**Background**

Builders of vending machines, packing machines and door gear need a small AC pull solenoid that runs straight from the mains and works a latch, flap or brake. The machine supplies the return spring, the switch, the enclosure and the earth, which reaches the solenoid through its metal mount. Some machines pull with it; others push from its opposite end. The maker is a stamping and coil-winding shop.

**Goals**

- Pull or push at least 4.5 N from the start of the stroke, with the coil warm, on 220 V, 50 Hz, ±10%.
- Travel at least 9 mm.
- Hold without chatter, and let go when switched off.
- Run 1,200 cycles an hour, energised half the time and for one minute at most, in dry air of 40 °C.
- End safely if the moving part jams with the power on. The coil may be lost, but must be replaceable with common hand tools.

**Constraints**

- 100,000 a year.
- Room over the whole travel, free leads apart: 100 mm long, 42 mm wide, 42 mm high. Mass: 230 g at most.
- Mounting by M3 screws on either of two faces at 90 degrees. Underneath: 33 mm along the stroke by 24.6 mm across, 20.25 mm below the line of pull. Behind: 28 mm high by 24.6 mm across, centred on that line, where the wall has an opening 16 mm square.
- The machine's link has an eye 10 mm wide, of 5 mm radius, on a 4 mm cross pin parallel to the lower mounting face.
- The moving part stays captive under an outward pull of 100 N.
- Two flexible leads, at least 160 mm free, that together stand a pull of 25 N.
- Withstand 1,500 V AC from leads to frame for one minute.
- No milling, turning or drilling piece by piece. Assembly is by hand with small bench presses.

The designer's answer:

**Pull at the far end of the stroke**

The hard moment is the start: 4.5 N across an open gap, on 198 V, with a warm coil. Holding is easy once the iron has closed.

I first consider a rectifier and a DC coil, which would be silent. Its current is the same open or shut, so the coil must stand it for the whole on-time. Allow 10 W: in a 430 ohm winding that is √(10/430) = 0.15 A. An AC coil of the same size draws about 0.39 A with its gap open, because its inductance is then low. Pull goes with the square of the current, so DC gives about 0.15 of the AC pull, or about 1 N. I choose AC.

AC rules out solid iron. At 50 Hz flux enters ordinary steel to a depth of under 1 mm, and the stem must be about 10 mm thick. So yoke and plunger are stacks of 0.5 mm insulated electrical steel, M400-50A.

The yoke is a C with two inturned poles, 41.5 mm long, 35.5 mm high and 11 mm thick. The plunger is a T. Its 9.5 mm high stem runs through the coil towards the yoke's rear bridge, and its wings land on the poles.

The winding is 5,000 turns of 0.135 mm wire. The mean turn is about 71 mm, so 356 m at 1.2 ohm/m gives 430 ohms. Peak flux when shut is 220/(4.44 × 50 × 5,000) = 0.198 mWb. The stem offers 95 mm² of laminations and 23 mm² of steel plates on its flanks, so it carries about 1.7 T. That is high. Doubling the stack would nearly halve it, but adds 11 mm to a width of 36.3 mm, past the 42 mm limit, and some 80 g of iron, past 230 g. I keep the stack, but on 242 V it reaches 1.85 T, so the holding current has to be measured there.

**Where it lands, and how it pushes**

The stem's tip could land on the bridge. But the push output must leave there, which splits the face, and the anti-chatter rings would sit at the bottom of the coil where no punch or grinding wheel reaches. So the wings land on the front pole faces, which are ground. The tip stops 0.2 mm short of the bridge, so that residual magnetism there can't hold it.

AC pull falls to zero twice a cycle. A closed copper ring round part of each pole face delays the flux there, so that the two parts don't vanish together. Each ring is swaged into undercut slots, 0.5 mm below the face, and is never struck.

For pushing, a round rod would need its own fixing in the end of a stack of sheets. Instead the plunger's middle leaf is a 0.8 mm blade of hard stainless 301 that runs on through the bridge. The six middle layers of the yoke are split into upper and lower halves, which leaves a passage 3 mm wide and 13 mm high. The blade clears the iron by 1.1 mm each side and 1.75 mm above and below.

**Keeping the plunger in**

Behind the yoke a 4 mm pin crosses the blade and carries two rubber buffers, 11 mm across and 3 mm thick. They meet the yoke after 10 mm of travel. The pin's 8 mm washer stands 1.5 mm inside their rim, so the rubber must squash that far before steel strikes steel. I estimate about 1.25 mm at 120 N with 90 Shore A rubber.

At 100 N the blade's section at the pin hole, 5.3 × 0.8 mm, carries 24 MPa. Four 1.6 mm rivets, with eight shear planes and 16 mm² in all, carry 6 MPa. They are set flush, because the stem slides in the coil's bore.

Two 1.2 mm steel clevis plates flank the plunger and run forward to the link's pin. The fork is 10.8 mm wide inside. The eye holes are 4.2 mm and stand 5.8 mm ahead of the blade's front edge, enough for a link eye of 5 mm radius.

**A coil that comes out**

The bobbin is glass-filled nylon, PA6-GF30 V0. Its bore guides the stem, with 0.6 mm play in width and 0.4 mm in height. Gluing it into the yoke would be simplest, but a burnt coil would then scrap the solenoid. So it slides in sideways, 1.2 mm ahead of its place, and is pushed back until two pegs enter the blade's passage and two grooves take keys on the right side plate. A W of 1 mm spring wire fills the 1.5 mm between poles and bobbin and presses the coil against the bridge.

A jammed plunger leaves about 0.39² × 430 = 65 W in 45 g of copper, which alone would warm by nearly 4 K a second. A 130 °C thermal fuse therefore lies on the coil, in series with it.

The outer turns step back from the bobbin's flanges, leaving 3 mm of creepage up each flange towards the yoke's legs, and the winding stands 1.75 mm from the yoke's legs. All joints lie on a polyester pad. Each lead is crimped in a terminal whose 3.7 mm grip bears on a 2.9 mm hole in the rear flange, so a tug never reaches the fine wire.

**Making 100,000**

Laminations are blanked from coated strip in compound dies; only their landing faces are ground. The side plates, 1.2 mm DC01, come from a progressive die, with feet and rear flanges bent out and slotted 4 × 4.8 mm for M3. They are painted except on the mounting faces, which carry the earth. Clevis plates and blade are blanked and painted. Rivets and pin are cold headed, and the pin's groove is rolled, so nothing is turned. The bobbin is injection moulded and needs draft: its bore is narrowest where the stem's tip stands at full stroke and opens 0.5 degrees per side both ways. The buffers are pressed in a two-part mould. Wire, tapes, sleeve, fuse, terminals, leads, washer and E-clip are bought.

**Order of assembly**

1. Stack the yoke between its side plates, set five rivets and swage in the rings.
2. Wind the bobbin with its start sleeved; add pad, leads, fuse, tapes and label.
3. Slide the coil in, push it back and snap in the clip.
4. Rivet the plunger and put it in from the front, blade first.
5. Fit buffers, pin, washer and E-clip, then the rating label.

**Check against the brief**

- Pull and push: to be tested. I estimate 6.4 N warm on 220 V, so 6.4 × 0.81 = 5.2 N on 198 V.
- Travel: met, 10 mm.
- Hold and release: to be tested. Dirt on the pole faces cuts the holding force sharply.
- Duty: to be tested. I estimate under 90 °C in the winding on 242 V with clean faces.
- Jam: to be tested. The fuse should open within about a minute, and the coil is then scrap. By then the copper alone could gain some 200 K, which melts nylon and may seize the stem, so the fuse's delay on 242 V has to be worked out before release, and a quicker fuse or a closer seat found if it is too long.
- Coil change: met for a bobbin that hasn't melted. E-clip, washer, pin, buffers, plunger, clip and coil come out in that order.
- Room: met. The length swept is 89.7 mm, the width 36.3 mm, and the height 38.1 mm over the label.
- Mass: met, about 200 g.
- Mounting and link: met in size, with slots at 33 × 24.6 mm underneath and 28 × 24.6 mm behind. The parts that pass the rear opening stay within 5.75 mm of the axis in width and in height. The coil overhangs the heads of the rear foot and rear flange screws. Only 1.2 mm is free beside the axis of the right flange's screws, too little for a 2.5 mm key, so these go in from behind the wall, into nuts. Buyers must still be asked whether they can reach there; if not, both of the bobbin's flanges need cutting back.
- Captive at 100 N: met for blade and rivets by the stresses above, as even soft steel bears about 100 MPa in shear; the buffers' squash is to be tested.
- Leads: length met, both over 185 mm. The 25 N pull is to be tested.
- 1,500 V: to be tested. The wall of the bobbin's tube is about 0.85 mm at its thinnest.
- Volume and tooling: tooling met, as no piece is milled, turned or drilled; volume not shown yet. At 48 laminations apiece, the hand time has to be worked out. The turns fill about 92% of their room, which asks for a traversing winder and a trial.

Trade-offs remain. A notch in the plunger's head leaves its wings a neck of about 3.9 mm, which is worked hardest when the plunger lands with no load, so the life test must include such strokes. The yoke's legs are 4.5 mm wide and keep only 1.2 mm of metal beside each rivet hole. The stem rubs directly on nylon. The clip is held mostly by friction, not by its snap. Both points are open: the life test must cover them, and a bore liner or deeper barbs follow if they fail.

design.py (build123d, millimetres) builds the pieces and their assembly, and ends with product, the parts list, where each made piece names the folder of its shop programs.

FILE: design.py
"""Laminated AC pull solenoid: 220 V, 4.9 N over a stroke of 10 mm."""
import math

from build123d import *


STROKE = 10
HEIGHT, WIDTH = 38, 32.5

# Flat pieces lie in XY: x runs back from the pole faces, y up from the plunger's axis.
SHEET = 0.5  # the laminations: electrical steel strip, bought with insulating varnish on both faces
PLATE = 1.2
SHEET_R, PLATE_R, CORNER_R = 0.25, 0.6, 1
GAUGE = SHEET / 2  # each stack is gauged to within this before riveting, by a sheet more or less

# Yoke
YOKE_SHEETS = 22
YOKE_L, YOKE_H = 41.5, 35.5
POLE_W, POLE_GAP, POLE_PROUD = 7, 12.4, 0.5
WINDOW_END, WINDOW_H = 35.5, 26.5
SPLIT_SHEETS, PASSAGE_H = 6, 13  # the blade's way through the bridge, clear of it at any tilt
PASSAGE_W = SPLIT_SHEETS * SHEET
AXIS_Z = HEIGHT - YOKE_H / 2
STACK = YOKE_SHEETS * SHEET
FRAME = STACK + 2 * PLATE

# Yoke rivets: the hole in the upper pole stays open
YOKE_RIVET_D, RIVET_PLAY = 2, 0.1
YOKE_HEAD_D, YOKE_HEAD_H = 2.8, 2.2
YOKE_TAIL_D, YOKE_TAIL_H = 3, 1
UPPER_HOLES = [(4.5, 11.25), (21, (YOKE_H + WINDOW_H) / 4), (38, 12)]
YOKE_HOLES = UPPER_HOLES + [(x, -y) for x, y in UPPER_HOLES]
YOKE_RIVETS = YOKE_HOLES[1:]

# Shading rings, each swaged into dovetailed slots round a tooth of its pole, below the ground face
TOOTH_Y, TOOTH_H = 11.5, 4.6
SLOT_W, UNDERCUT = 1.5, 0.3  # each flank of the tooth is undercut
RING_T, RING_BAR, RING_SPAN, RING_PLAY = 1.2, 1.3, 11.6, 0.2
RING_STRIP = 1.4  # its thickness before swaging
RING_SEAT, RING_NOTCH_Y = POLE_PROUD + RING_T, 15.8

# Side plates: slots for M3 screws in the feet and the rear flanges
BEND_R, FLANGE_R, RELIEF_R = 0.8, 2, 0.4
BEND_OUT = BEND_R + PLATE
REAR_FACE = 44.2
FOOT_L, FOOT_PITCH, REAR_PITCH = YOKE_L - POLE_PROUD, 33, 28
FOOT_MID = POLE_PROUD + FOOT_L / 2
MOUNT_SPAN, MOUNT_SLOT_L, MOUNT_SLOT_W = 24.6, 4.8, 4
FLANGE_LEG, SLOT_RISE = (WIDTH - STACK) / 2 - BEND_OUT, (MOUNT_SPAN - STACK) / 2
WEB_END, WEB_BOTTOM = REAR_FACE - BEND_OUT, BEND_OUT - AXIS_Z
KEY_X, KEY_L, KEY_Y, KEY_R = 3.2, 1.8, 5.4, 0.3  # a key on each pole of the right plate holds the guide sideways

# Plunger
SIDE_SHEETS = 10
STEM_H, STEM_R = 9.5, 0.5
TIP_GAP = 0.2  # lets the wings land first, and keeps residual magnetism from holding the plunger
STEM_L = WINDOW_END - TIP_GAP
HEAD_H, HEAD_L = 27, 5.6
NOTCH_H, NOTCH_DEPTH = 9, 1.8
RUNOUT_W, RUNOUT_RAMP, RUNOUT_DEPTH = 1.2, 0.5, 0.2  # relief for the grinding wheel at the wings' roots
BLADE_T, BLADE_FRONT, BLADE_END, BLADE_INSET = 0.8, -5.5, 64, 0.5
CLEVIS_H, NOSE_R = 26, 4.4
CLEVIS_BACK = 0.3  # the plates end short of the wings and of the stem's tip
EYE_X, EYE_D = -11.3, 4.2  # for a 4 mm clevis pin
PLUNGER_RIVET_D = 1.6  # the shanks stand 1.5 d or more from every edge of the narrow head
SINK_D, SUNK_HEAD_D, SUNK_BY = 3.8, 3.4, 0.05
SINK_ANGLE = 120  # leaves half of the plate as a land
HEAD_RIVETS = [(-3.1, 9.75), (-3.1, -9.75)]
PLUNGER_RIVETS = HEAD_RIVETS + [(9, 0), (29, 0)]
CORE = 2 * SIDE_SHEETS * SHEET + BLADE_T
PLUNGER_W = CORE + 2 * PLATE

# Outward stop: two rubber buffers on a pin, with a washer and an E-clip that come off for service
BUFFER_D, BUFFER_T, BUFFER_R = 11, 3, 0.5  # 90 Shore A; they stop the plunger before the washer meets the yoke
BUFFER_X = YOKE_L + STROKE + BUFFER_D / 2
PIN_D, PIN_HEAD_D, PIN_HEAD_H, PIN_END, PIN_HOLE_D = 4, 7, 1.2, 1.2, 4.2
PIN_GRIP = BLADE_T + 2 * BUFFER_T
WASHER_BORE, WASHER_D, WASHER_T = 4.3, 8, 0.5  # ISO 7092 M4
GROOVE_D, GROOVE_W, E_CLIP_D, E_CLIP_T, E_CLIP_MOUTH = 3.2, 0.65, 7, 0.6, 2.7  # DIN 6799 3.2
GROOVE_Z = PIN_GRIP + WASHER_T

# The coil's pieces stand on XY: z runs back from the pole faces, x toward the leads.
DRAFT, ROOT_R = 0.5, 0.4
SIDE_PLAY, TOP_PLAY = GAUGE + 0.35, 0.4  # a thick stack still runs, with its paint
BORE_W, BORE_H, BORE_R, LEAD_IN = PLUNGER_W + SIDE_PLAY, STEM_H + TOP_PLAY, 0.3, 0.3
WAIST = STEM_L - STROKE  # the bore is narrowest where the stem's tip stands when it is out
TUBE_W, TUBE_H, TUBE_R = 16, 12, 1.2
GUIDE_W, GUIDE_FRONT, GUIDE_R = 16.8, 2.5, 1.2
CLIP_ROOM = 1.5
BOBBIN_FRONT = POLE_W + CLIP_ROOM
CHEEK_T, REAR_CHEEK_T, CHEEK_H, CHEEK_R = 1.5, 1.2, 26, 3  # the bobbin's flanges
CHEEK_NEAR, CHEEK_NOSE_H, CHEEK_SHOULDER = 20, 14, 11
FAR_SHOULDER, FAR_SHOULDER_R = 12.5, 1.5
CHEEK_FAR, CHEEK_FAR_H = 14.4, 10
CHEEK_BEVEL = 0.5  # the rear flange clears the window's round corners, and lies flat on the bridge
LUG_X, LUG_Y, LUG_L, LUG_TOP, LUG_W, LUG_H = 13.6, 4, 3.6, 1.4, 3.4, 1.5
EJECTOR_X, EJECTOR_Y, EJECTOR_D, EJECTOR_DEPTH = 11.3, 9.3, 3, 0.15

# The coil goes in sideways, ahead of its place. Pushed back, its pegs enter the passage and its keyways take the keys.
PEG_T, PEG_H, SEAT_PLAY = 1.2, 1, 0.15
AHEAD = PEG_H + 0.2
KEYWAY_X, KEYWAY_W, KEYWAY_Y = -(STACK + PLATE) / 2, PLATE + 2 * SEAT_PLAY, 4.6
ENTRY_Z, ENTRY_L = KEY_X + AHEAD - SEAT_PLAY, KEY_L + 2 * SEAT_PLAY  # the keys' way through the guide's far wall

# Winding: its outer layers step back from both flanges, for 3 of creepage up a flange and 4.2 to the bridge
COIL_FRONT, COIL_END = BOBBIN_FRONT + CHEEK_T, WINDOW_END - REAR_CHEEK_T
COIL_L, COIL_MID = COIL_END - COIL_FRONT, (COIL_FRONT + COIL_END) / 2
BUILD, MARGIN, MARGIN_DEPTH = 5.5, 2, 1.5
COIL_SIDE, COIL_TOP, COIL_R = TUBE_W / 2 + BUILD, TUBE_H / 2 + BUILD, TUBE_R + BUILD
PAD_W, PAD_T = 16, 0.3  # from flange to flange, under all the joints
PAD_TOP = COIL_SIDE + PAD_T

# Leads: each is crimped in a tab whose grip is wider than the lead's hole, so that the rear flange takes a pull
LEAD_D, CONDUCTOR_D, LEAD_Y, LEAD_HOLE_D = 2.7, 1.2, 4.5, 2.9
TAB_L, TAB_W, TAB_T, GRIP_D, GRIP_L, CRIMP_D, CRIMP_L = 13, 2.8, 0.8, 3.7, 2.5, 2.4, 4
LEAD_X, TAB_TOP = PAD_TOP + GRIP_D / 2, PAD_TOP + TAB_T
TAB_END = COIL_END + PAD_TOP * math.tan(math.radians(DRAFT))

# Circuit: brown lead, tab, thermal fuse, winding's start, winding's finish, tab, red lead
FUSE_W, FUSE_L, FUSE_T, FUSE_PITCH, FUSE_WIRE_D = 5.2, 4.1, 2, 3.7, 0.55  # radial body
FUSE_X, FUSE_Z = TAB_TOP + FUSE_WIRE_D / 2, 20.5
RETURN_Y, RETURN_Z, RETURN_R, SPLICE_L = 4, 16, 1, 2.5  # its leg to the brown lead's tab
SKEIN_D, SKEIN_R, FINISH_Z = 0.3, 0.5, 26.5  # the winding's ends are three strands, twisted
SLEEVE_D, SLEEVE_END = 0.6, COIL_FRONT + 2
START_W, START_DEPTH = 1, 0.7  # the sleeved start rises in a groove of the front flange, clear of the turns
START_Y, START_Z = (FUSE_PITCH - FUSE_WIRE_D - SKEIN_D) / 2, COIL_FRONT - START_DEPTH + SLEEVE_D / 2

# Tapes: a band binds fuse and tabs to the coil, and the wrap arches over the leads
BAND_W, BAND_T, BAND_FRONT, WRAP_T = 12, 0.1, 13.5, 0.4
BULGE_R = COIL_TOP + BAND_T + WRAP_T
BULGE_X = LEAD_X - math.sqrt((BULGE_R - WRAP_T - GRIP_D / 2) ** 2 - LEAD_Y ** 2)

# Coil clip: one wire in a W, whose four legs are arched between poles and bobbin
WIRE_D, CLIP_REACH, CLIP_INNER, CLIP_OUTER, LOOP_R = 1, 11.5, 6.7, 10.5, 1.8
BOW_X, BOW_LIFT = 11.5, LUG_H + 0.2  # the bow stands off the flange, and passes the lugs without bending
BARB_X, BARB_ANGLE = -7.6, 35  # the loops snap in behind the guide
KNEE_X, TIP_L, TIP_ANGLE = 8, 4, 70
CREST_R, CREST_FREE = 6, 4  # each leg is bent 4 degrees further than it sits

# Labels
FILM = 0.1
LABEL_L, LABEL_W, LABEL_MID = 31.5, 10.6, 22
TAG_L, TAG_W, TAG_MID = 21, 7.5, 22
TAG_ANGLE = math.degrees(TAG_W / (BULGE_R + FILM / 2))

# Two leads and no earth wire: the driven machine encloses the solenoid,
# and earths its frame through the unpainted mounting faces
STRIPPED, FLOOR = 7, LEAD_D / 2
RED_COURSE = [[-18.5, 38, 22], [-23, 36, 21], [-28.5, 32.5, 19], [-33, 26, 13], [-36.5, 14.5, 6], [-37.5, -1, 2],
              [-34.5, -12.5, FLOOR], [-26, -21.5, FLOOR], [-13, -27, FLOOR], [6, -31, FLOOR], [21.5, -28.5, FLOOR],
              [35, -20, FLOOR], [45, -6.5, FLOOR], [46.5, 6, FLOOR], [43.5, 19.5, FLOOR], [38, 29, FLOOR], [29, 35, FLOOR]]
BROWN_COURSE = [[-17.5, 39, 15.5], [-22, 40.5, 17.5], [-27.5, 39.5, 18.5], [-34, 30.5, 18], [-37, 18.5, 14], [-36.5, 4.5, 9.5],
                [-33.5, -10, 6], [-27.5, -23.5, 4.2], [-19, -31, 2.5], [-5.5, -35, FLOOR], [11.5, -34, FLOOR],
                [28.5, -29, FLOOR], [38.5, -21, FLOOR], [43.5, -10, 3.8], [45.5, 0.5, 4.2], [46, 6.5, 4.2], [45.5, 9.5, 4.2]]


def both_halves(upper):
    """The corners (x, y, radius) of an outline that is symmetric about the X axis."""
    return upper + [(x, -y, r) for x, y, r in reversed(upper)]


def outline(corners):
    with BuildSketch() as sketch:
        with BuildLine():
            FilletPolyline([c[:2] for c in corners], radius=[c[2] for c in corners], close=True)
        make_face()
    return sketch.sketch


def flat_piece(corners, thickness, holes, hole_d):
    with BuildPart() as piece:
        with BuildSketch():
            add(outline(corners))
            with Locations(holes):
                Circle(hole_d / 2, mode=Mode.SUBTRACT)
        extrude(amount=thickness)
    return piece.part


def turned_piece(profile):
    """A round piece about Z from its corners (r, z, radius)."""
    with BuildPart() as piece:
        with BuildSketch(Plane.XZ):
            add(outline(profile))
        revolve(axis=Axis.Z)
    return piece.part


def yoke_leg(face=0):
    """The upper leg and its pole, from the back of the bridge round to its inside."""
    top, low = TOOTH_Y + TOOTH_H / 2, TOOTH_Y - TOOTH_H / 2
    pole = [(POLE_PROUD, top + SLOT_W), (RING_SEAT, top + SLOT_W), (RING_SEAT, top - UNDERCUT), (face, top),
            (face, low), (RING_SEAT, low + UNDERCUT), (RING_SEAT, low - SLOT_W), (face, low - SLOT_W),
            (face, POLE_GAP / 2), (POLE_W, POLE_GAP / 2), (POLE_W, WINDOW_H / 2), (WINDOW_END, WINDOW_H / 2)]
    return [(YOKE_L, YOKE_H / 2, CORNER_R), (POLE_PROUD, YOKE_H / 2, CORNER_R), *[(*p, SHEET_R) for p in pole]]


def half_yoke(face=0):
    return yoke_leg(face) + [(WINDOW_END, PASSAGE_H / 2, SHEET_R), (YOKE_L, PASSAGE_H / 2, SHEET_R)]


def make_yoke_lamination():
    return flat_piece(both_halves(yoke_leg()), SHEET, YOKE_HOLES, YOKE_RIVET_D + RIVET_PLAY)


def make_half_lamination():
    return flat_piece(half_yoke(), SHEET, UPPER_HOLES, YOKE_RIVET_D + RIVET_PLAY)


def plate_mouth(keyed):
    """A side plate's front edge and window, from top to bottom."""
    key = [(KEY_X, POLE_GAP / 2), (KEY_X, KEY_Y), (KEY_X + KEY_L, KEY_Y), (KEY_X + KEY_L, POLE_GAP / 2)] if keyed else []
    return both_halves([(POLE_PROUD, RING_NOTCH_Y, 0.5), (RING_SEAT, RING_NOTCH_Y, 0.5), (RING_SEAT, POLE_GAP / 2, PLATE_R),
                        *[(*p, KEY_R) for p in key], (POLE_W, POLE_GAP / 2, PLATE_R),
                        (POLE_W, WINDOW_H / 2, PLATE_R), (WINDOW_END, WINDOW_H / 2, PLATE_R)])


def flange(length, pitch):
    """A bend that starts on the Y axis, and the slotted leg that rises from it."""
    with BuildPart() as bent:
        with BuildSketch(Plane.YZ):
            Rectangle(length, PLATE, align=(Align.CENTER, Align.MIN))
        revolve(axis=Axis((0, 0, BEND_OUT), (0, -1, 0)), revolution_arc=90)
        with BuildSketch(Plane.YZ.offset(BEND_R)) as leg:
            with Locations((0, BEND_OUT)):
                Rectangle(length, FLANGE_LEG, align=(Align.CENTER, Align.MIN))
            fillet(leg.vertices().group_by(Axis.Y)[-1], FLANGE_R)
            with Locations((0, SLOT_RISE)), GridLocations(pitch, 0, 2, 1):
                SlotOverall(MOUNT_SLOT_L, MOUNT_SLOT_W, rotation=90, mode=Mode.SUBTRACT)
        extrude(amount=PLATE)
    return bent.part


def side_plate(keyed):
    web = [(WEB_END, YOKE_H / 2, 0), (POLE_PROUD, YOKE_H / 2, CORNER_R), *plate_mouth(keyed),
           (POLE_PROUD, WEB_BOTTOM, 0), (YOKE_L, WEB_BOTTOM, 0), (YOKE_L, -YOKE_H / 2, RELIEF_R), (WEB_END, -YOKE_H / 2, 0)]
    with BuildPart() as plate:
        add(flat_piece(web, PLATE, YOKE_HOLES, YOKE_RIVET_D + RIVET_PLAY))
        with Locations((WEB_END, 0)):
            add(flange(YOKE_H, REAR_PITCH))
        with Locations(Location((FOOT_MID, WEB_BOTTOM), -90)):
            add(flange(FOOT_L, FOOT_PITCH))
    return plate.part


def make_right_plate():
    return side_plate(keyed=True)


def make_left_plate():
    return mirror(side_plate(keyed=False), Plane.XZ)


def ring_corners(grow, radius):
    x, y = RING_SPAN / 2 + grow, (TOOTH_H + RING_PLAY) / 2 + grow
    return both_halves([(x, y, radius), (-x, y, radius)])


RING_INSIDE, RING_OUTSIDE = ring_corners(0, 0.3), ring_corners(RING_BAR, RING_BAR)


def plain_ring(thickness):
    with BuildPart() as ring:
        with BuildSketch():
            add(outline(RING_OUTSIDE))
            add(outline(RING_INSIDE), mode=Mode.SUBTRACT)
        extrude(amount=thickness)
    return ring.part


def make_shading_ring():
    tooth, wall = TOOTH_H / 2, TOOTH_H / 2 + SLOT_W
    bar = [(tooth - UNDERCUT * POLE_PROUD / RING_SEAT, 0, 0), (wall, 0, 0), (wall, RING_T, SHEET_R), (tooth - UNDERCUT, RING_T, SHEET_R)]
    with BuildPart() as ring:
        add(plain_ring(RING_T))
        with BuildSketch(Plane.YZ):  # the long bars, spread to fill their slots
            add(outline(bar))
            mirror(about=Plane.YZ)
        extrude(amount=STACK / 2, both=True)
    return ring.part


def yoke_rivet_profile(tail):
    r, head = YOKE_RIVET_D / 2, YOKE_HEAD_D / 2
    return [(0, -YOKE_HEAD_H, 0), (head, -YOKE_HEAD_H, 0.3), (head, 0, 0), (r, 0, 0), *tail]


def make_yoke_rivet():
    r, end = YOKE_TAIL_D / 2, FRAME + YOKE_TAIL_H
    return turned_piece(yoke_rivet_profile([(YOKE_RIVET_D / 2, FRAME, 0), (r, FRAME, 0), (r, end, 0.4), (0, end, 0)]))


def plunger_corners(face=0):
    root = STEM_H / 2 + RUNOUT_W
    wing = [(-RUNOUT_DEPTH, root), (face, root + RUNOUT_RAMP), (face, HEAD_H / 2)]
    return both_halves([(STEM_L, STEM_H / 2, STEM_R), (-RUNOUT_DEPTH, STEM_H / 2, CORNER_R), *[(*p, SHEET_R) for p in wing],
                        (-HEAD_L, HEAD_H / 2, CORNER_R), (-HEAD_L, NOTCH_H / 2, SHEET_R),
                        (NOTCH_DEPTH - HEAD_L, NOTCH_H / 2, PLATE_R)])


def make_plunger_lamination():
    return flat_piece(plunger_corners(), SHEET, PLUNGER_RIVETS, PLUNGER_RIVET_D + RIVET_PLAY)


BLADE = both_halves([(BLADE_END, STEM_H / 2, CORNER_R), (-BLADE_INSET, STEM_H / 2, PLATE_R),
                     (-BLADE_INSET, HEAD_H / 2 - BLADE_INSET, PLATE_R),  # its wings fill the head's seam
                     (BLADE_FRONT, HEAD_H / 2 - BLADE_INSET, 2 * CORNER_R)])


def make_push_blade():
    with BuildPart() as blade:
        add(flat_piece(BLADE, BLADE_T, PLUNGER_RIVETS, PLUNGER_RIVET_D + RIVET_PLAY))
        with Locations((BUFFER_X, 0)):
            Hole(PIN_HOLE_D / 2)
    return blade.part


APEX = EYE_X - NOSE_R * math.sqrt(2)  # the nose's flanks meet square
CLEVIS = [(APEX, 0, NOSE_R), *both_halves([
    (APEX + CLEVIS_H / 2, CLEVIS_H / 2, NOSE_R), (-CLEVIS_BACK, CLEVIS_H / 2, CORNER_R),
    (-CLEVIS_BACK, STEM_H / 2, CORNER_R), (STEM_L - CLEVIS_BACK, STEM_H / 2, PLATE_R)])]


def make_clevis_plate():
    with BuildPart() as clevis:
        add(flat_piece(CLEVIS, PLATE, [(EYE_X, 0)], EYE_D))
        with Locations(Plane.XY.offset(PLATE)), Locations(PLUNGER_RIVETS):
            CounterSinkHole((PLUNGER_RIVET_D + RIVET_PLAY) / 2, SINK_D / 2, counter_sink_angle=SINK_ANGLE)
    return clevis.part


SUNK_HEAD = [(0, SUNK_BY, 0), (SUNK_HEAD_D / 2, SUNK_BY, 0),
             *[(d / 2, (SINK_D - d) / 2 / math.tan(math.radians(SINK_ANGLE / 2)), 0) for d in (SUNK_HEAD_D, PLUNGER_RIVET_D)]]


def make_plunger_rivet():
    return turned_piece(SUNK_HEAD + [(r, PLUNGER_W - z, 0) for r, z, _ in reversed(SUNK_HEAD)])


def make_buffer():
    bore, rim = PIN_D / 2, BUFFER_D / 2
    return turned_piece([(bore, 0, 0), (rim, 0, BUFFER_R), (rim, BUFFER_T, BUFFER_R), (bore, BUFFER_T, 0)])


def pin_profile(groove=()):
    r, head, end = PIN_D / 2, PIN_HEAD_D / 2, GROOVE_Z + GROOVE_W + PIN_END
    return [(0, -PIN_HEAD_H, 0), (head, -PIN_HEAD_H, 0.4), (head, 0, 0), (r, 0, 0.2), *groove, (r, end, 0.4), (0, end, 0)]


def make_buffer_pin():
    r, floor, end = PIN_D / 2, GROOVE_D / 2, GROOVE_Z + GROOVE_W
    return turned_piece(pin_profile([(r, GROOVE_Z, 0), (floor, GROOVE_Z, 0), (floor, end, 0), (r, end, 0)]))


def make_washer():
    with BuildPart() as washer:
        with BuildSketch():
            Circle(WASHER_D / 2)
            Circle(WASHER_BORE / 2, mode=Mode.SUBTRACT)
        extrude(amount=WASHER_T)
    return washer.part


def make_e_clip():
    with BuildPart() as clip:
        with BuildSketch():
            Circle(E_CLIP_D / 2)
            Circle(GROOVE_D / 2, mode=Mode.SUBTRACT)
            Rectangle(E_CLIP_D, E_CLIP_MOUTH, align=(Align.MIN, Align.CENTER), mode=Mode.SUBTRACT)
        extrude(amount=E_CLIP_T)
    return clip.part


def winding_room(reach):
    """The room between the bobbin's flanges, which widens toward +X and -X by the draft, and the start's groove."""
    with BuildPart() as room:
        with BuildSketch(Plane.YZ):
            with Locations((0, COIL_MID)):
                Rectangle(2 * reach, COIL_L)
        extrude(amount=reach, both=True, taper=-DRAFT)
        with Locations((TUBE_W / 2, START_Y, COIL_FRONT)):
            Box(reach - TUBE_W / 2, START_W, 2 * START_DEPTH, align=(Align.MIN, Align.CENTER, Align.CENTER))
    return room.part


def key_entry(side):
    """The way of the upper (1) or lower (-1) key through the guide's far wall."""
    with BuildPart() as entry:
        with Locations((KEYWAY_X - KEYWAY_W / 2, side * (KEYWAY_Y + TUBE_H) / 2, ENTRY_Z)):
            Box(2 * CHEEK_NEAR, TUBE_H - KEYWAY_Y, ENTRY_L, align=(Align.MAX, Align.CENTER, Align.MIN))
    return entry.part

def make_bobbin():
    lean = TUBE_W / 2 * math.tan(math.radians(DRAFT))
    tube = [(0, TUBE_H / 2, 0), (TUBE_W / 2, TUBE_H / 2 - lean, TUBE_R), (TUBE_W / 2, lean - TUBE_H / 2, TUBE_R)]
    with BuildPart() as bobbin:
        with BuildSketch(Plane.XY.offset(BOBBIN_FRONT)):  # flanges
            add(outline(both_halves([(CHEEK_NEAR, CHEEK_NOSE_H / 2, CHEEK_R), (CHEEK_SHOULDER, CHEEK_H / 2, 2 * CHEEK_R),
                                     (-FAR_SHOULDER, CHEEK_H / 2, FAR_SHOULDER_R), (-CHEEK_FAR, CHEEK_FAR_H / 2, 2 * CHEEK_R)])))
        extrude(amount=WINDOW_END - BOBBIN_FRONT, dir=(0, 0, 1))
        add(winding_room(2 * CHEEK_NEAR), mode=Mode.SUBTRACT)
        with BuildSketch(Plane.YZ):  # bevels of the rear flange
            with Locations((CHEEK_H / 2, WINDOW_END), (-CHEEK_H / 2, WINDOW_END)):
                RegularPolygon(CHEEK_BEVEL, 4)
        extrude(amount=CHEEK_NEAR, both=True, mode=Mode.SUBTRACT)
        with BuildSketch(Plane.XY.offset(BOBBIN_FRONT)):  # tube, square to the flanges so that the wire lies in layers
            add(outline(tube + [(-x, -y, r) for x, y, r in tube]))
        extrude(amount=WINDOW_END - BOBBIN_FRONT, dir=(0, 0, 1))
        front = Plane((0, 0, BOBBIN_FRONT), x_dir=(1, 0, 0), z_dir=(0, 0, -1))
        with BuildSketch(front):  # guide
            RectangleRounded(GUIDE_W, TUBE_H, GUIDE_R)
        extrude(amount=BOBBIN_FRONT - GUIDE_FRONT, taper=DRAFT)
        fillet(bobbin.faces().filter_by(Plane.XY).group_by(Axis.Z)[1][0].inner_wires().edges(), ROOT_R)
        with BuildSketch(Plane.XY.offset(WAIST)):  # bore
            RectangleRounded(BORE_W, BORE_H, BORE_R)
        extrude(amount=WINDOW_END, both=True, taper=-DRAFT, mode=Mode.SUBTRACT)
        chamfer(bobbin.faces().sort_by(Axis.Z)[0].inner_wires().edges(), LEAD_IN)
        with BuildSketch():  # keyways, and the ways into them
            with Locations((KEYWAY_X, 0)):
                Rectangle(KEYWAY_W, 2 * TUBE_H)
        extrude(amount=ENTRY_Z + ENTRY_L, mode=Mode.SUBTRACT)
        add([key_entry(1), key_entry(-1)], mode=Mode.SUBTRACT)
        with BuildSketch(Plane.XZ.offset(-LUG_Y), Plane.XZ.offset(LUG_Y)):  # lugs
            with Locations((LUG_X, BOBBIN_FRONT)):
                Polygon((0, 0), (0, -LUG_H), (LUG_TOP, -LUG_H), (LUG_L, 0), align=None)
        extrude(amount=LUG_W / 2, both=True)
        with BuildSketch(front):  # ejector marks
            with Locations((EJECTOR_X, EJECTOR_Y), (EJECTOR_X, -EJECTOR_Y)):
                Circle(EJECTOR_D / 2)
        extrude(amount=-EJECTOR_DEPTH, mode=Mode.SUBTRACT)
        with BuildSketch(Plane.XY.offset(WINDOW_END)):  # pegs, above and below the bore
            with GridLocations(0, PASSAGE_H - 2 * SEAT_PLAY - PEG_T, 1, 2):
                RectangleRounded(PASSAGE_W - 2 * SEAT_PLAY, PEG_T, BORE_R)
        extrude(amount=PEG_H, taper=DRAFT)
        with Locations((LEAD_X, LEAD_Y, WINDOW_END), (LEAD_X, -LEAD_Y, WINDOW_END)):
            Hole(LEAD_HOLE_D / 2, REAR_CHEEK_T)
    return bobbin.part


def wire(points, radius, diameter, bore=0):
    """A round wire or sleeve through points, with bends of that radius."""
    with BuildPart() as piece:
        with BuildLine() as path:
            FilletPolyline(points, radius=radius)
        with BuildSketch(Plane(points[0], z_dir=Vector(points[1]) - Vector(points[0]))):
            Circle(diameter / 2)
            if bore:
                Circle(bore / 2, mode=Mode.SUBTRACT)
        sweep(path=path.wire())
    return piece.part


def make_winding():
    root, landing = TUBE_W / 2 + SKEIN_D, TAB_TOP + SKEIN_D / 2
    start = [(root, COIL_FRONT + 1), (root, START_Z), (FUSE_X, START_Z), (FUSE_X, SLEEVE_END + SPLICE_L)]
    finish = [(COIL_SIDE - 2, PAD_W / 2 + SKEIN_R), (landing, PAD_W / 2 + SKEIN_R), (landing, LEAD_Y - TAB_W / 2)]
    with BuildPart() as winding:
        with BuildSketch(Plane.XY.offset(COIL_FRONT)):
            RectangleRounded(2 * COIL_SIDE, 2 * COIL_TOP, COIL_R)
            RectangleRounded(TUBE_W, TUBE_H, TUBE_R, mode=Mode.SUBTRACT)
        extrude(amount=COIL_L)
        for end in winding.faces().filter_by(Plane.XY):  # margins
            chamfer(end.outer_wire().edges(), MARGIN_DEPTH, MARGIN, reference=end)
        add(wire([(x, START_Y, z) for x, z in start], SKEIN_R, SKEIN_D))  # soldered along the fuse's leg
        add(wire([(x, y, FINISH_Z) for x, y in finish], SKEIN_R, SKEIN_D))  # soldered across the red lead's tab
    return winding.part


def make_start_sleeve():
    course = [(TUBE_W / 2 + SKEIN_D + SKEIN_R, START_Z), (FUSE_X, START_Z), (FUSE_X, SLEEVE_END)]
    return wire([(x, START_Y, z) for x, z in course], SKEIN_R, SLEEVE_D, bore=SKEIN_D)


def make_thermal_fuse():
    leg = FUSE_PITCH / 2
    to_tab = [(-leg, FUSE_Z), (-leg, RETURN_Z), (-RETURN_Y, RETURN_Z), (-RETURN_Y, TAB_END - TAB_L + SPLICE_L)]
    with BuildPart() as fuse:
        with Locations((0, 0, FUSE_Z)):
            Box(FUSE_T, FUSE_W, FUSE_L)
        with BuildSketch(Plane((0, leg, FUSE_Z))):  # leg to the winding's start
            Circle(FUSE_WIRE_D / 2)
        extrude(amount=SLEEVE_END - FUSE_Z)
        add(wire([(0, y, z) for y, z in to_tab], RETURN_R, FUSE_WIRE_D))
    return fuse.part


def make_lead_tab():
    """On its lead's axis, from the face that bears on the flange."""
    with BuildPart() as tab:
        with Locations((-GRIP_D / 2, 0)):
            Box(TAB_T, TAB_W, TAB_L, align=(Align.MIN, Align.CENTER, Align.MAX))
        Cylinder(GRIP_D / 2, GRIP_L, align=(Align.CENTER, Align.CENTER, Align.MAX))
        Cylinder(CRIMP_D / 2, GRIP_L + CRIMP_L, align=(Align.CENTER, Align.CENTER, Align.MAX))
        CounterBoreHole(CONDUCTOR_D / 2, LEAD_D / 2, GRIP_L, GRIP_L + CRIMP_L)
    return tab.part


def make_anchor_tape():
    with BuildPart() as band:
        with BuildSketch(Plane.XY.offset(BAND_FRONT)):
            RectangleRounded(2 * COIL_SIDE, 2 * COIL_TOP, COIL_R)
            for top, width in (PAD_TOP, PAD_W), (TAB_TOP, 2 * LEAD_Y + TAB_W), (FUSE_X + FUSE_T / 2, FUSE_W):
                Rectangle(top, width, align=(Align.MIN, Align.CENTER))
            bound = make_hull()
            offset(amount=BAND_T)
            add(bound, mode=Mode.SUBTRACT)
        extrude(amount=BAND_W)
    return band.part


def make_coil_wrap():
    with BuildPart() as wrap:
        with BuildSketch(Plane.XY.offset(COIL_FRONT)) as section:
            with Locations((BULGE_X, 0)):
                Rectangle(BULGE_X + COIL_SIDE + BAND_T + WRAP_T, 2 * BULGE_R, align=(Align.MAX, Align.CENTER))
                fillet(section.vertices().group_by(Axis.X)[0], COIL_R + BAND_T + WRAP_T)
                Circle(BULGE_R)
            offset(amount=-WRAP_T, mode=Mode.SUBTRACT)
        extrude(amount=COIL_L)
    return wrap.part


def make_lead_pad():
    with BuildPart() as pad:
        with BuildSketch():
            RectangleRounded(PAD_W, COIL_L, CORNER_R)
        extrude(amount=PAD_T)
    return pad.part


def clip_path():
    """The wire's centre line: its crests lie on the poles, its loops and knees on the bobbin."""
    flare, crest, seat = math.radians(TIP_ANGLE), POLE_W + WIRE_D / 2, BOBBIN_FRONT - WIRE_D / 2
    barb_y = CLIP_INNER - (CLIP_REACH + BARB_X) * math.tan(math.radians(BARB_ANGLE))
    barb_z = crest - (seat - crest) * BARB_X / CLIP_REACH
    upper = [(KNEE_X + TIP_L * math.cos(flare), CLIP_OUTER + TIP_L * math.sin(flare), seat), (KNEE_X, CLIP_OUTER, seat),
             (0, CLIP_OUTER, crest), (-CLIP_REACH, CLIP_OUTER, seat), (-CLIP_REACH, barb_y, seat), (BARB_X, CLIP_INNER, barb_z),
             (0, CLIP_INNER, crest), (KNEE_X, CLIP_INNER, seat), (BOW_X, CLIP_INNER, seat - BOW_LIFT)]
    points = both_halves(upper)
    with BuildLine() as path:
        FilletPolyline(points, radius=[LOOP_R if x else CREST_R for x, *_ in points[1:-1]])
    return path.wire()


def make_coil_clip():
    path = clip_path()
    with BuildPart() as clip:
        with BuildSketch(Plane(path @ 0, z_dir=path % 0)):
            Circle(WIRE_D / 2)
        sweep(path=path)
    return clip.part


def make_rating_label():
    with BuildPart() as label:
        with BuildSketch():
            Rectangle(LABEL_W, LABEL_L)
        extrude(amount=FILM)
    return label.part


def make_coil_label():
    with BuildPart() as label:
        with BuildSketch(Plane.XZ.rotated((0, 0, -TAG_ANGLE / 2))):
            with Locations((BULGE_R + FILM / 2, 0)):
                Rectangle(FILM, TAG_L)
        revolve(axis=Axis.Z, revolution_arc=TAG_ANGLE)
    return label.part


def layer(x):
    """The place of a flat piece whose underside lies at x."""
    return Plane((x, 0, AXIS_Z), x_dir=(0, 1, 0), z_dir=(1, 0, 0)).location


def lead(finish, y, course):
    """A lead from its tab under the wrap, through the rear flange and along its course."""
    inside = [[-LEAD_X, along, AXIS_Z + y] for along in (TAB_END - GRIP_L, WINDOW_END)]
    ways = [Vector(after) - Vector(before) for before, after in zip(inside[1:] + course, course[1:] + course[-1:])]
    through = [["frame", p, [0, 1, 0]] for p in inside] + [["frame", p, list(w.normalized())] for p, w in zip(course, ways)]
    bare = list(Vector(course[-1]) + ways[-1].normalized() * STRIPPED)
    return [{"d": LEAD_D, "finish": finish, "through": through},
            {"d": CONDUCTOR_D, "finish": "tin", "through": [through[-1], ["frame", bare, through[-1][2]]]}]


if __name__ == "__main__":
    flip = Rot(180, 0, 0)
    coil = Plane((0, 0, AXIS_Z), x_dir=(-1, 0, 0), z_dir=(0, 1, 0)).location
    yoke_xs = [i * SHEET - STACK / 2 for i in range(YOKE_SHEETS)]
    outer_sheets = (YOKE_SHEETS - SPLIT_SHEETS) // 2
    whole_xs, split_xs = yoke_xs[:outer_sheets] + yoke_xs[-outer_sheets:], yoke_xs[outer_sheets:-outer_sheets]
    plunger_xs = [start + i * SHEET for start in (-CORE / 2, BLADE_T / 2) for i in range(SIDE_SHEETS)]
    yoke_sheet, half_sheet, plunger_sheet = make_yoke_lamination(), make_half_lamination(), make_plunger_lamination()
    yoke_rivet, plunger_rivet = make_yoke_rivet(), make_plunger_rivet()
    ring, clevis, buffer, tab = make_shading_ring(), make_clevis_plate(), make_buffer(), make_lead_tab()
    assembly = Compound(children=[
        layer(-STACK / 2) * flip * make_left_plate(),  # Left side plate-1
        layer(STACK / 2) * make_right_plate(),  # Right side plate-1
        *[layer(x) * yoke_sheet for x in whole_xs],  # Yoke lamination
        *[place * half_sheet for x in split_xs for place in (layer(x), layer(x + SHEET) * flip)],  # Half lamination
        *[layer(-FRAME / 2) * Pos(p) * yoke_rivet for p in YOKE_RIVETS],  # Yoke rivet
        *[coil * Pos(0, y, POLE_PROUD) * ring for y in (TOOTH_Y, -TOOTH_Y)],  # Shading ring
        coil * make_bobbin(),  # Bobbin-1
        coil * make_winding(),  # Winding-1
        coil * make_start_sleeve(),  # Start sleeve-1
        layer(-PAD_TOP) * Location((COIL_MID, 0), 90) * make_lead_pad(),  # Lead pad-1
        *[coil * Pos(LEAD_X, y, TAB_END) * tab for y in (LEAD_Y, -LEAD_Y)],  # Lead tab
        coil * Pos(FUSE_X, 0) * make_thermal_fuse(),  # Thermal fuse-1
        coil * make_anchor_tape(),  # Anchor tape-1
        coil * make_coil_wrap(),  # Coil wrap-1
        coil * make_coil_clip(),  # Coil clip-1
        *[place * clevis for place in (layer(-CORE / 2) * flip, layer(CORE / 2))],  # Clevis plate
        *[layer(x) * plunger_sheet for x in plunger_xs],  # Plunger lamination
        layer(-BLADE_T / 2) * make_push_blade(),  # Push blade-1
        *[layer(-PLUNGER_W / 2) * Pos(p) * plunger_rivet for p in PLUNGER_RIVETS],  # Plunger rivet
        *[layer(x) * Pos(BUFFER_X, 0) * buffer for x in (-PIN_GRIP / 2, BLADE_T / 2)],  # Buffer
        layer(PIN_GRIP / 2) * Pos(BUFFER_X, 0) * flip * make_buffer_pin(),  # Buffer pin-1
        layer(-PIN_GRIP / 2 - WASHER_T) * Pos(BUFFER_X, 0) * make_washer(),  # Washer-1
        layer(PIN_GRIP / 2 - GROOVE_Z - E_CLIP_T) * Location((BUFFER_X, 0), -90) * make_e_clip(),  # E-clip-1
        Pos(0, LABEL_MID, HEIGHT) * make_rating_label(),  # Rating label-1
        coil * Pos(BULGE_X, 0, TAG_MID) * make_coil_label(),  # Coil label-1
    ])

    def copies(name, count):
        return [f"{name}-{n + 1}" for n in range(count)]

    def put(names, way, travel):
        return {"put": names, "from": way, "travel": travel}

    def made(name, material, finish, **more):
        return {name: {"folder": name.lower().replace(" ", "_"), "material": material, "finish": finish, **more}}

    LEFT, RIGHT, FRONT, UP = [-1, 0, 0], [1, 0, 0], [0, -1, 0], [0, 0, 1]
    wholes, halves = copies("Yoke lamination", len(whole_xs)), copies("Half lamination", 2 * SPLIT_SHEETS)
    tees, rings = copies("Plunger lamination", len(plunger_xs)), copies("Shading ring", 2)
    yoke_rivets, plunger_rivets = copies("Yoke rivet", len(YOKE_RIVETS)), copies("Plunger rivet", len(PLUNGER_RIVETS))
    yoke_stack = ["Left side plate-1", *wholes[:outer_sheets], *halves, *wholes[outer_sheets:], "Right side plate-1"]
    plunger_stack = ["Clevis plate-1", *tees[:SIDE_SHEETS], "Push blade-1", *tees[SIDE_SHEETS:], "Clevis plate-2"]

    product = {
        "name": "AC pull solenoid, 220 V, 4.9 N, 10 mm",
        "yearly": 100000,
        "pieces": {
            **made("Left side plate", "steel DC01", "black paint"),
            **made("Right side plate", "steel DC01", "black paint"),
            **made("Yoke lamination", "electrical steel M400-50A", "blackened steel"),
            **made("Half lamination", "electrical steel M400-50A", "blackened steel"),
            **made("Yoke rivet", "cold-heading steel C10C", "blackened steel", set=True),
            **made("Shading ring", "copper", "black paint", set=True),
            **made("Bobbin", "PA6-GF30 V0", "black plastic"),
            # 430 ohms; 0.39 A with the plunger out, 0.05 A with it home.
            "Winding": {"bought": "enamelled copper wire 0.135 mm, grade 1, class 155, wound to a 220 V AC coil of 5000 turns and varnished",
                        "material": "copper", "finish": "copper", "grams": 45},
            "Start sleeve": {"bought": "PTFE sleeving 0.3 x 0.6 mm", "material": "PTFE", "finish": "white plastic", "grams": 0.01},
            **made("Lead pad", "PET", "white plastic"),
            "Lead tab": {"bought": "crimp terminal, tab 2.8 x 0.8, with insulation grip, for 0.75 mm2",
                         "material": "brass C260", "finish": "tin", "grams": 0.4},
            "Thermal fuse": {"bought": "radial thermal fuse 130 C, 250 V 1 A", "finish": "black plastic", "grams": 0.2},
            "Anchor tape": {"bought": "adhesive polyester tape 12 mm, class B, two turns",
                            "material": "PET", "finish": "yellow plastic", "grams": 0.2},
            "Coil wrap": {"bought": "adhesive glass cloth tape, slit to the coil's width, class B, two turns",
                          "material": "fabric", "finish": "#e6e3dc plastic", "grams": 1},
            **made("Coil clip", "spring steel", "blackened steel", flexible=True),
            **made("Clevis plate", "steel DC01", "black paint"),
            **made("Plunger lamination", "electrical steel M400-50A", "blackened steel"),
            **made("Push blade", "stainless spring steel 301", "black paint"),  # hard strip, against knocks on its tip
            **made("Plunger rivet", "cold-heading steel C10C", "blackened steel", set=True),
            **made("Buffer", "rubber NBR", "black rubber"),
            **made("Buffer pin", "cold-heading steel C10C", "yellow zinc"),
            "Washer": {"bought": "small washer ISO 7092 M4", "material": "steel DC01", "finish": "yellow zinc", "grams": 0.15},
            "E-clip": {"bought": "DIN6799 3.2", "finish": "yellow zinc"},
            **made("Rating label", "PET", "#d8d6d8 plastic"),
            **made("Coil label", "PET", "white plastic"),
        },
        "bodies": {
            "frame": ["Left side plate-1"],
            "plunger": plunger_stack + plunger_rivets + ["Buffer-1", "Buffer-2", "Buffer pin-1", "Washer-1", "E-clip-1"],
        },
        "joins": [
            *[[rivet, "Right side plate-1", "stake"] for rivet in yoke_rivets],
            *[[rivet, "Clevis plate-2", "stake"] for rivet in plunger_rivets],  # cut to suit the gauged stack
            *[[name, wholes[0], "stake"] for name in rings],  # it is swaged into all the sheets
            ["E-clip-1", "Buffer pin-1", "snap"],
            ["Winding-1", "Bobbin-1", "linked"],
            ["Coil clip-1", "Bobbin-1", "snap"],
            ["Lead pad-1", "Winding-1", "glue"],
            ["Lead tab-1", "Winding-1", "solder"],
            ["Lead tab-2", "Thermal fuse-1", "solder"],
            ["Thermal fuse-1", "Winding-1", "solder"],
            ["Anchor tape-1", "Winding-1", "glue"],
            ["Anchor tape-1", "Thermal fuse-1", "glue"],
            ["Coil wrap-1", "Anchor tape-1", "glue"],
            ["Coil label-1", "Coil wrap-1", "glue"],
            ["Rating label-1", wholes[outer_sheets], "glue"],  # it sticks to all the sheets
        ],
        # The coil pulls the plunger home and holds it; the driven machine's spring or weight draws it out.
        # "load" stands for both
        "joints": [{"name": "stroke", "type": "slide", "on": "frame", "moves": "plunger", "at": [0, BOBBIN_FRONT, AXIS_Z],
                    "axis": FRONT, "range": [0, STROKE], "holds_by": "load"}],
        "stops": [{"joint": "stroke", "at": 0, "between": [tees[0], wholes[0]]},
                  {"joint": "stroke", "at": STROKE, "between": ["Buffer-1", wholes[outer_sheets - 1]]}],
        "cables": lead("#d0202e plastic", LEAD_Y, RED_COURSE) + lead("#6b3434 plastic", -LEAD_Y, BROWN_COURSE),
        "order": [
            {"put": yoke_stack[:1]},
            *[put([name], RIGHT, 20) for name in yoke_stack[1:]],
            put(yoke_rivets, LEFT, 30),
            put(rings, FRONT, 10),
            {"group": "coil", "steps": [
                {"put": ["Bobbin-1"]},
                {"put": ["Winding-1"], "in_place": "wound"},
                {"put": ["Start sleeve-1"], "in_place": "threaded"},  # onto the wire, before its first turn
                put(["Lead pad-1"], [0, 0, -1], 25),
                put(["Lead tab-1", "Lead tab-2"], [0, 0, -1], 25),
                put(["Thermal fuse-1"], LEFT, 15),
                {"put": ["Anchor tape-1"], "in_place": "wound"},
                {"put": ["Coil wrap-1"], "in_place": "wound"},
                put(["Coil label-1"], LEFT, 10)]},
            {"put": ["@coil"], "path": [[0, -AHEAD, 0], [-40, 0, 0]]},
            put(["Coil clip-1"], LEFT, 40),
            {"group": "plunger", "steps": [
                {"put": plunger_stack[:1]},
                *[put([name], RIGHT, 10) for name in plunger_stack[1:]],
                put(plunger_rivets, LEFT, 20)]},
            put(["@plunger"], FRONT, 70),
            put(["Buffer-1", "Buffer-2"], UP, 30),
            put(["Buffer pin-1"], RIGHT, 25),
            put(["Washer-1"], LEFT, 15),
            put(["E-clip-1"], UP, 15),
            put(["Rating label-1"], UP, 10),
        ],
        "show": [{"move": {"stroke": STROKE}, "seconds": 1.5}, {"move": {"stroke": 0}, "seconds": 0.4},
                 {"move": {"stroke": STROKE}, "seconds": 1.5}, {"move": {"stroke": 0}, "seconds": 0.4},
                 {"move": {"stroke": STROKE}, "seconds": 1.5}, {"move": {"stroke": 0}, "seconds": 0.4}],
        "stands": False,
        "mounted": ["Left side plate-1", "Right side plate-1"],
        "part_of": "machine whose latch, flap or brake it works",
        "carries": [{"on": ["Clevis plate-1", "Clevis plate-2"], "newtons": 4.9, "way": FRONT}],
        "spec": {"volts": 220, "watts": 5, "grams": 200, "size": [80, None, HEIGHT],
                 "work": [{"drive": "stroke", "by": "motor", "out": "stroke", "travel": STROKE, "newtons": 4.9, "rated": 6.4}],
                 "loads": [{"joint": "stroke", "newtons": 120}]},  # enough to tear the plunger from its seat
    }
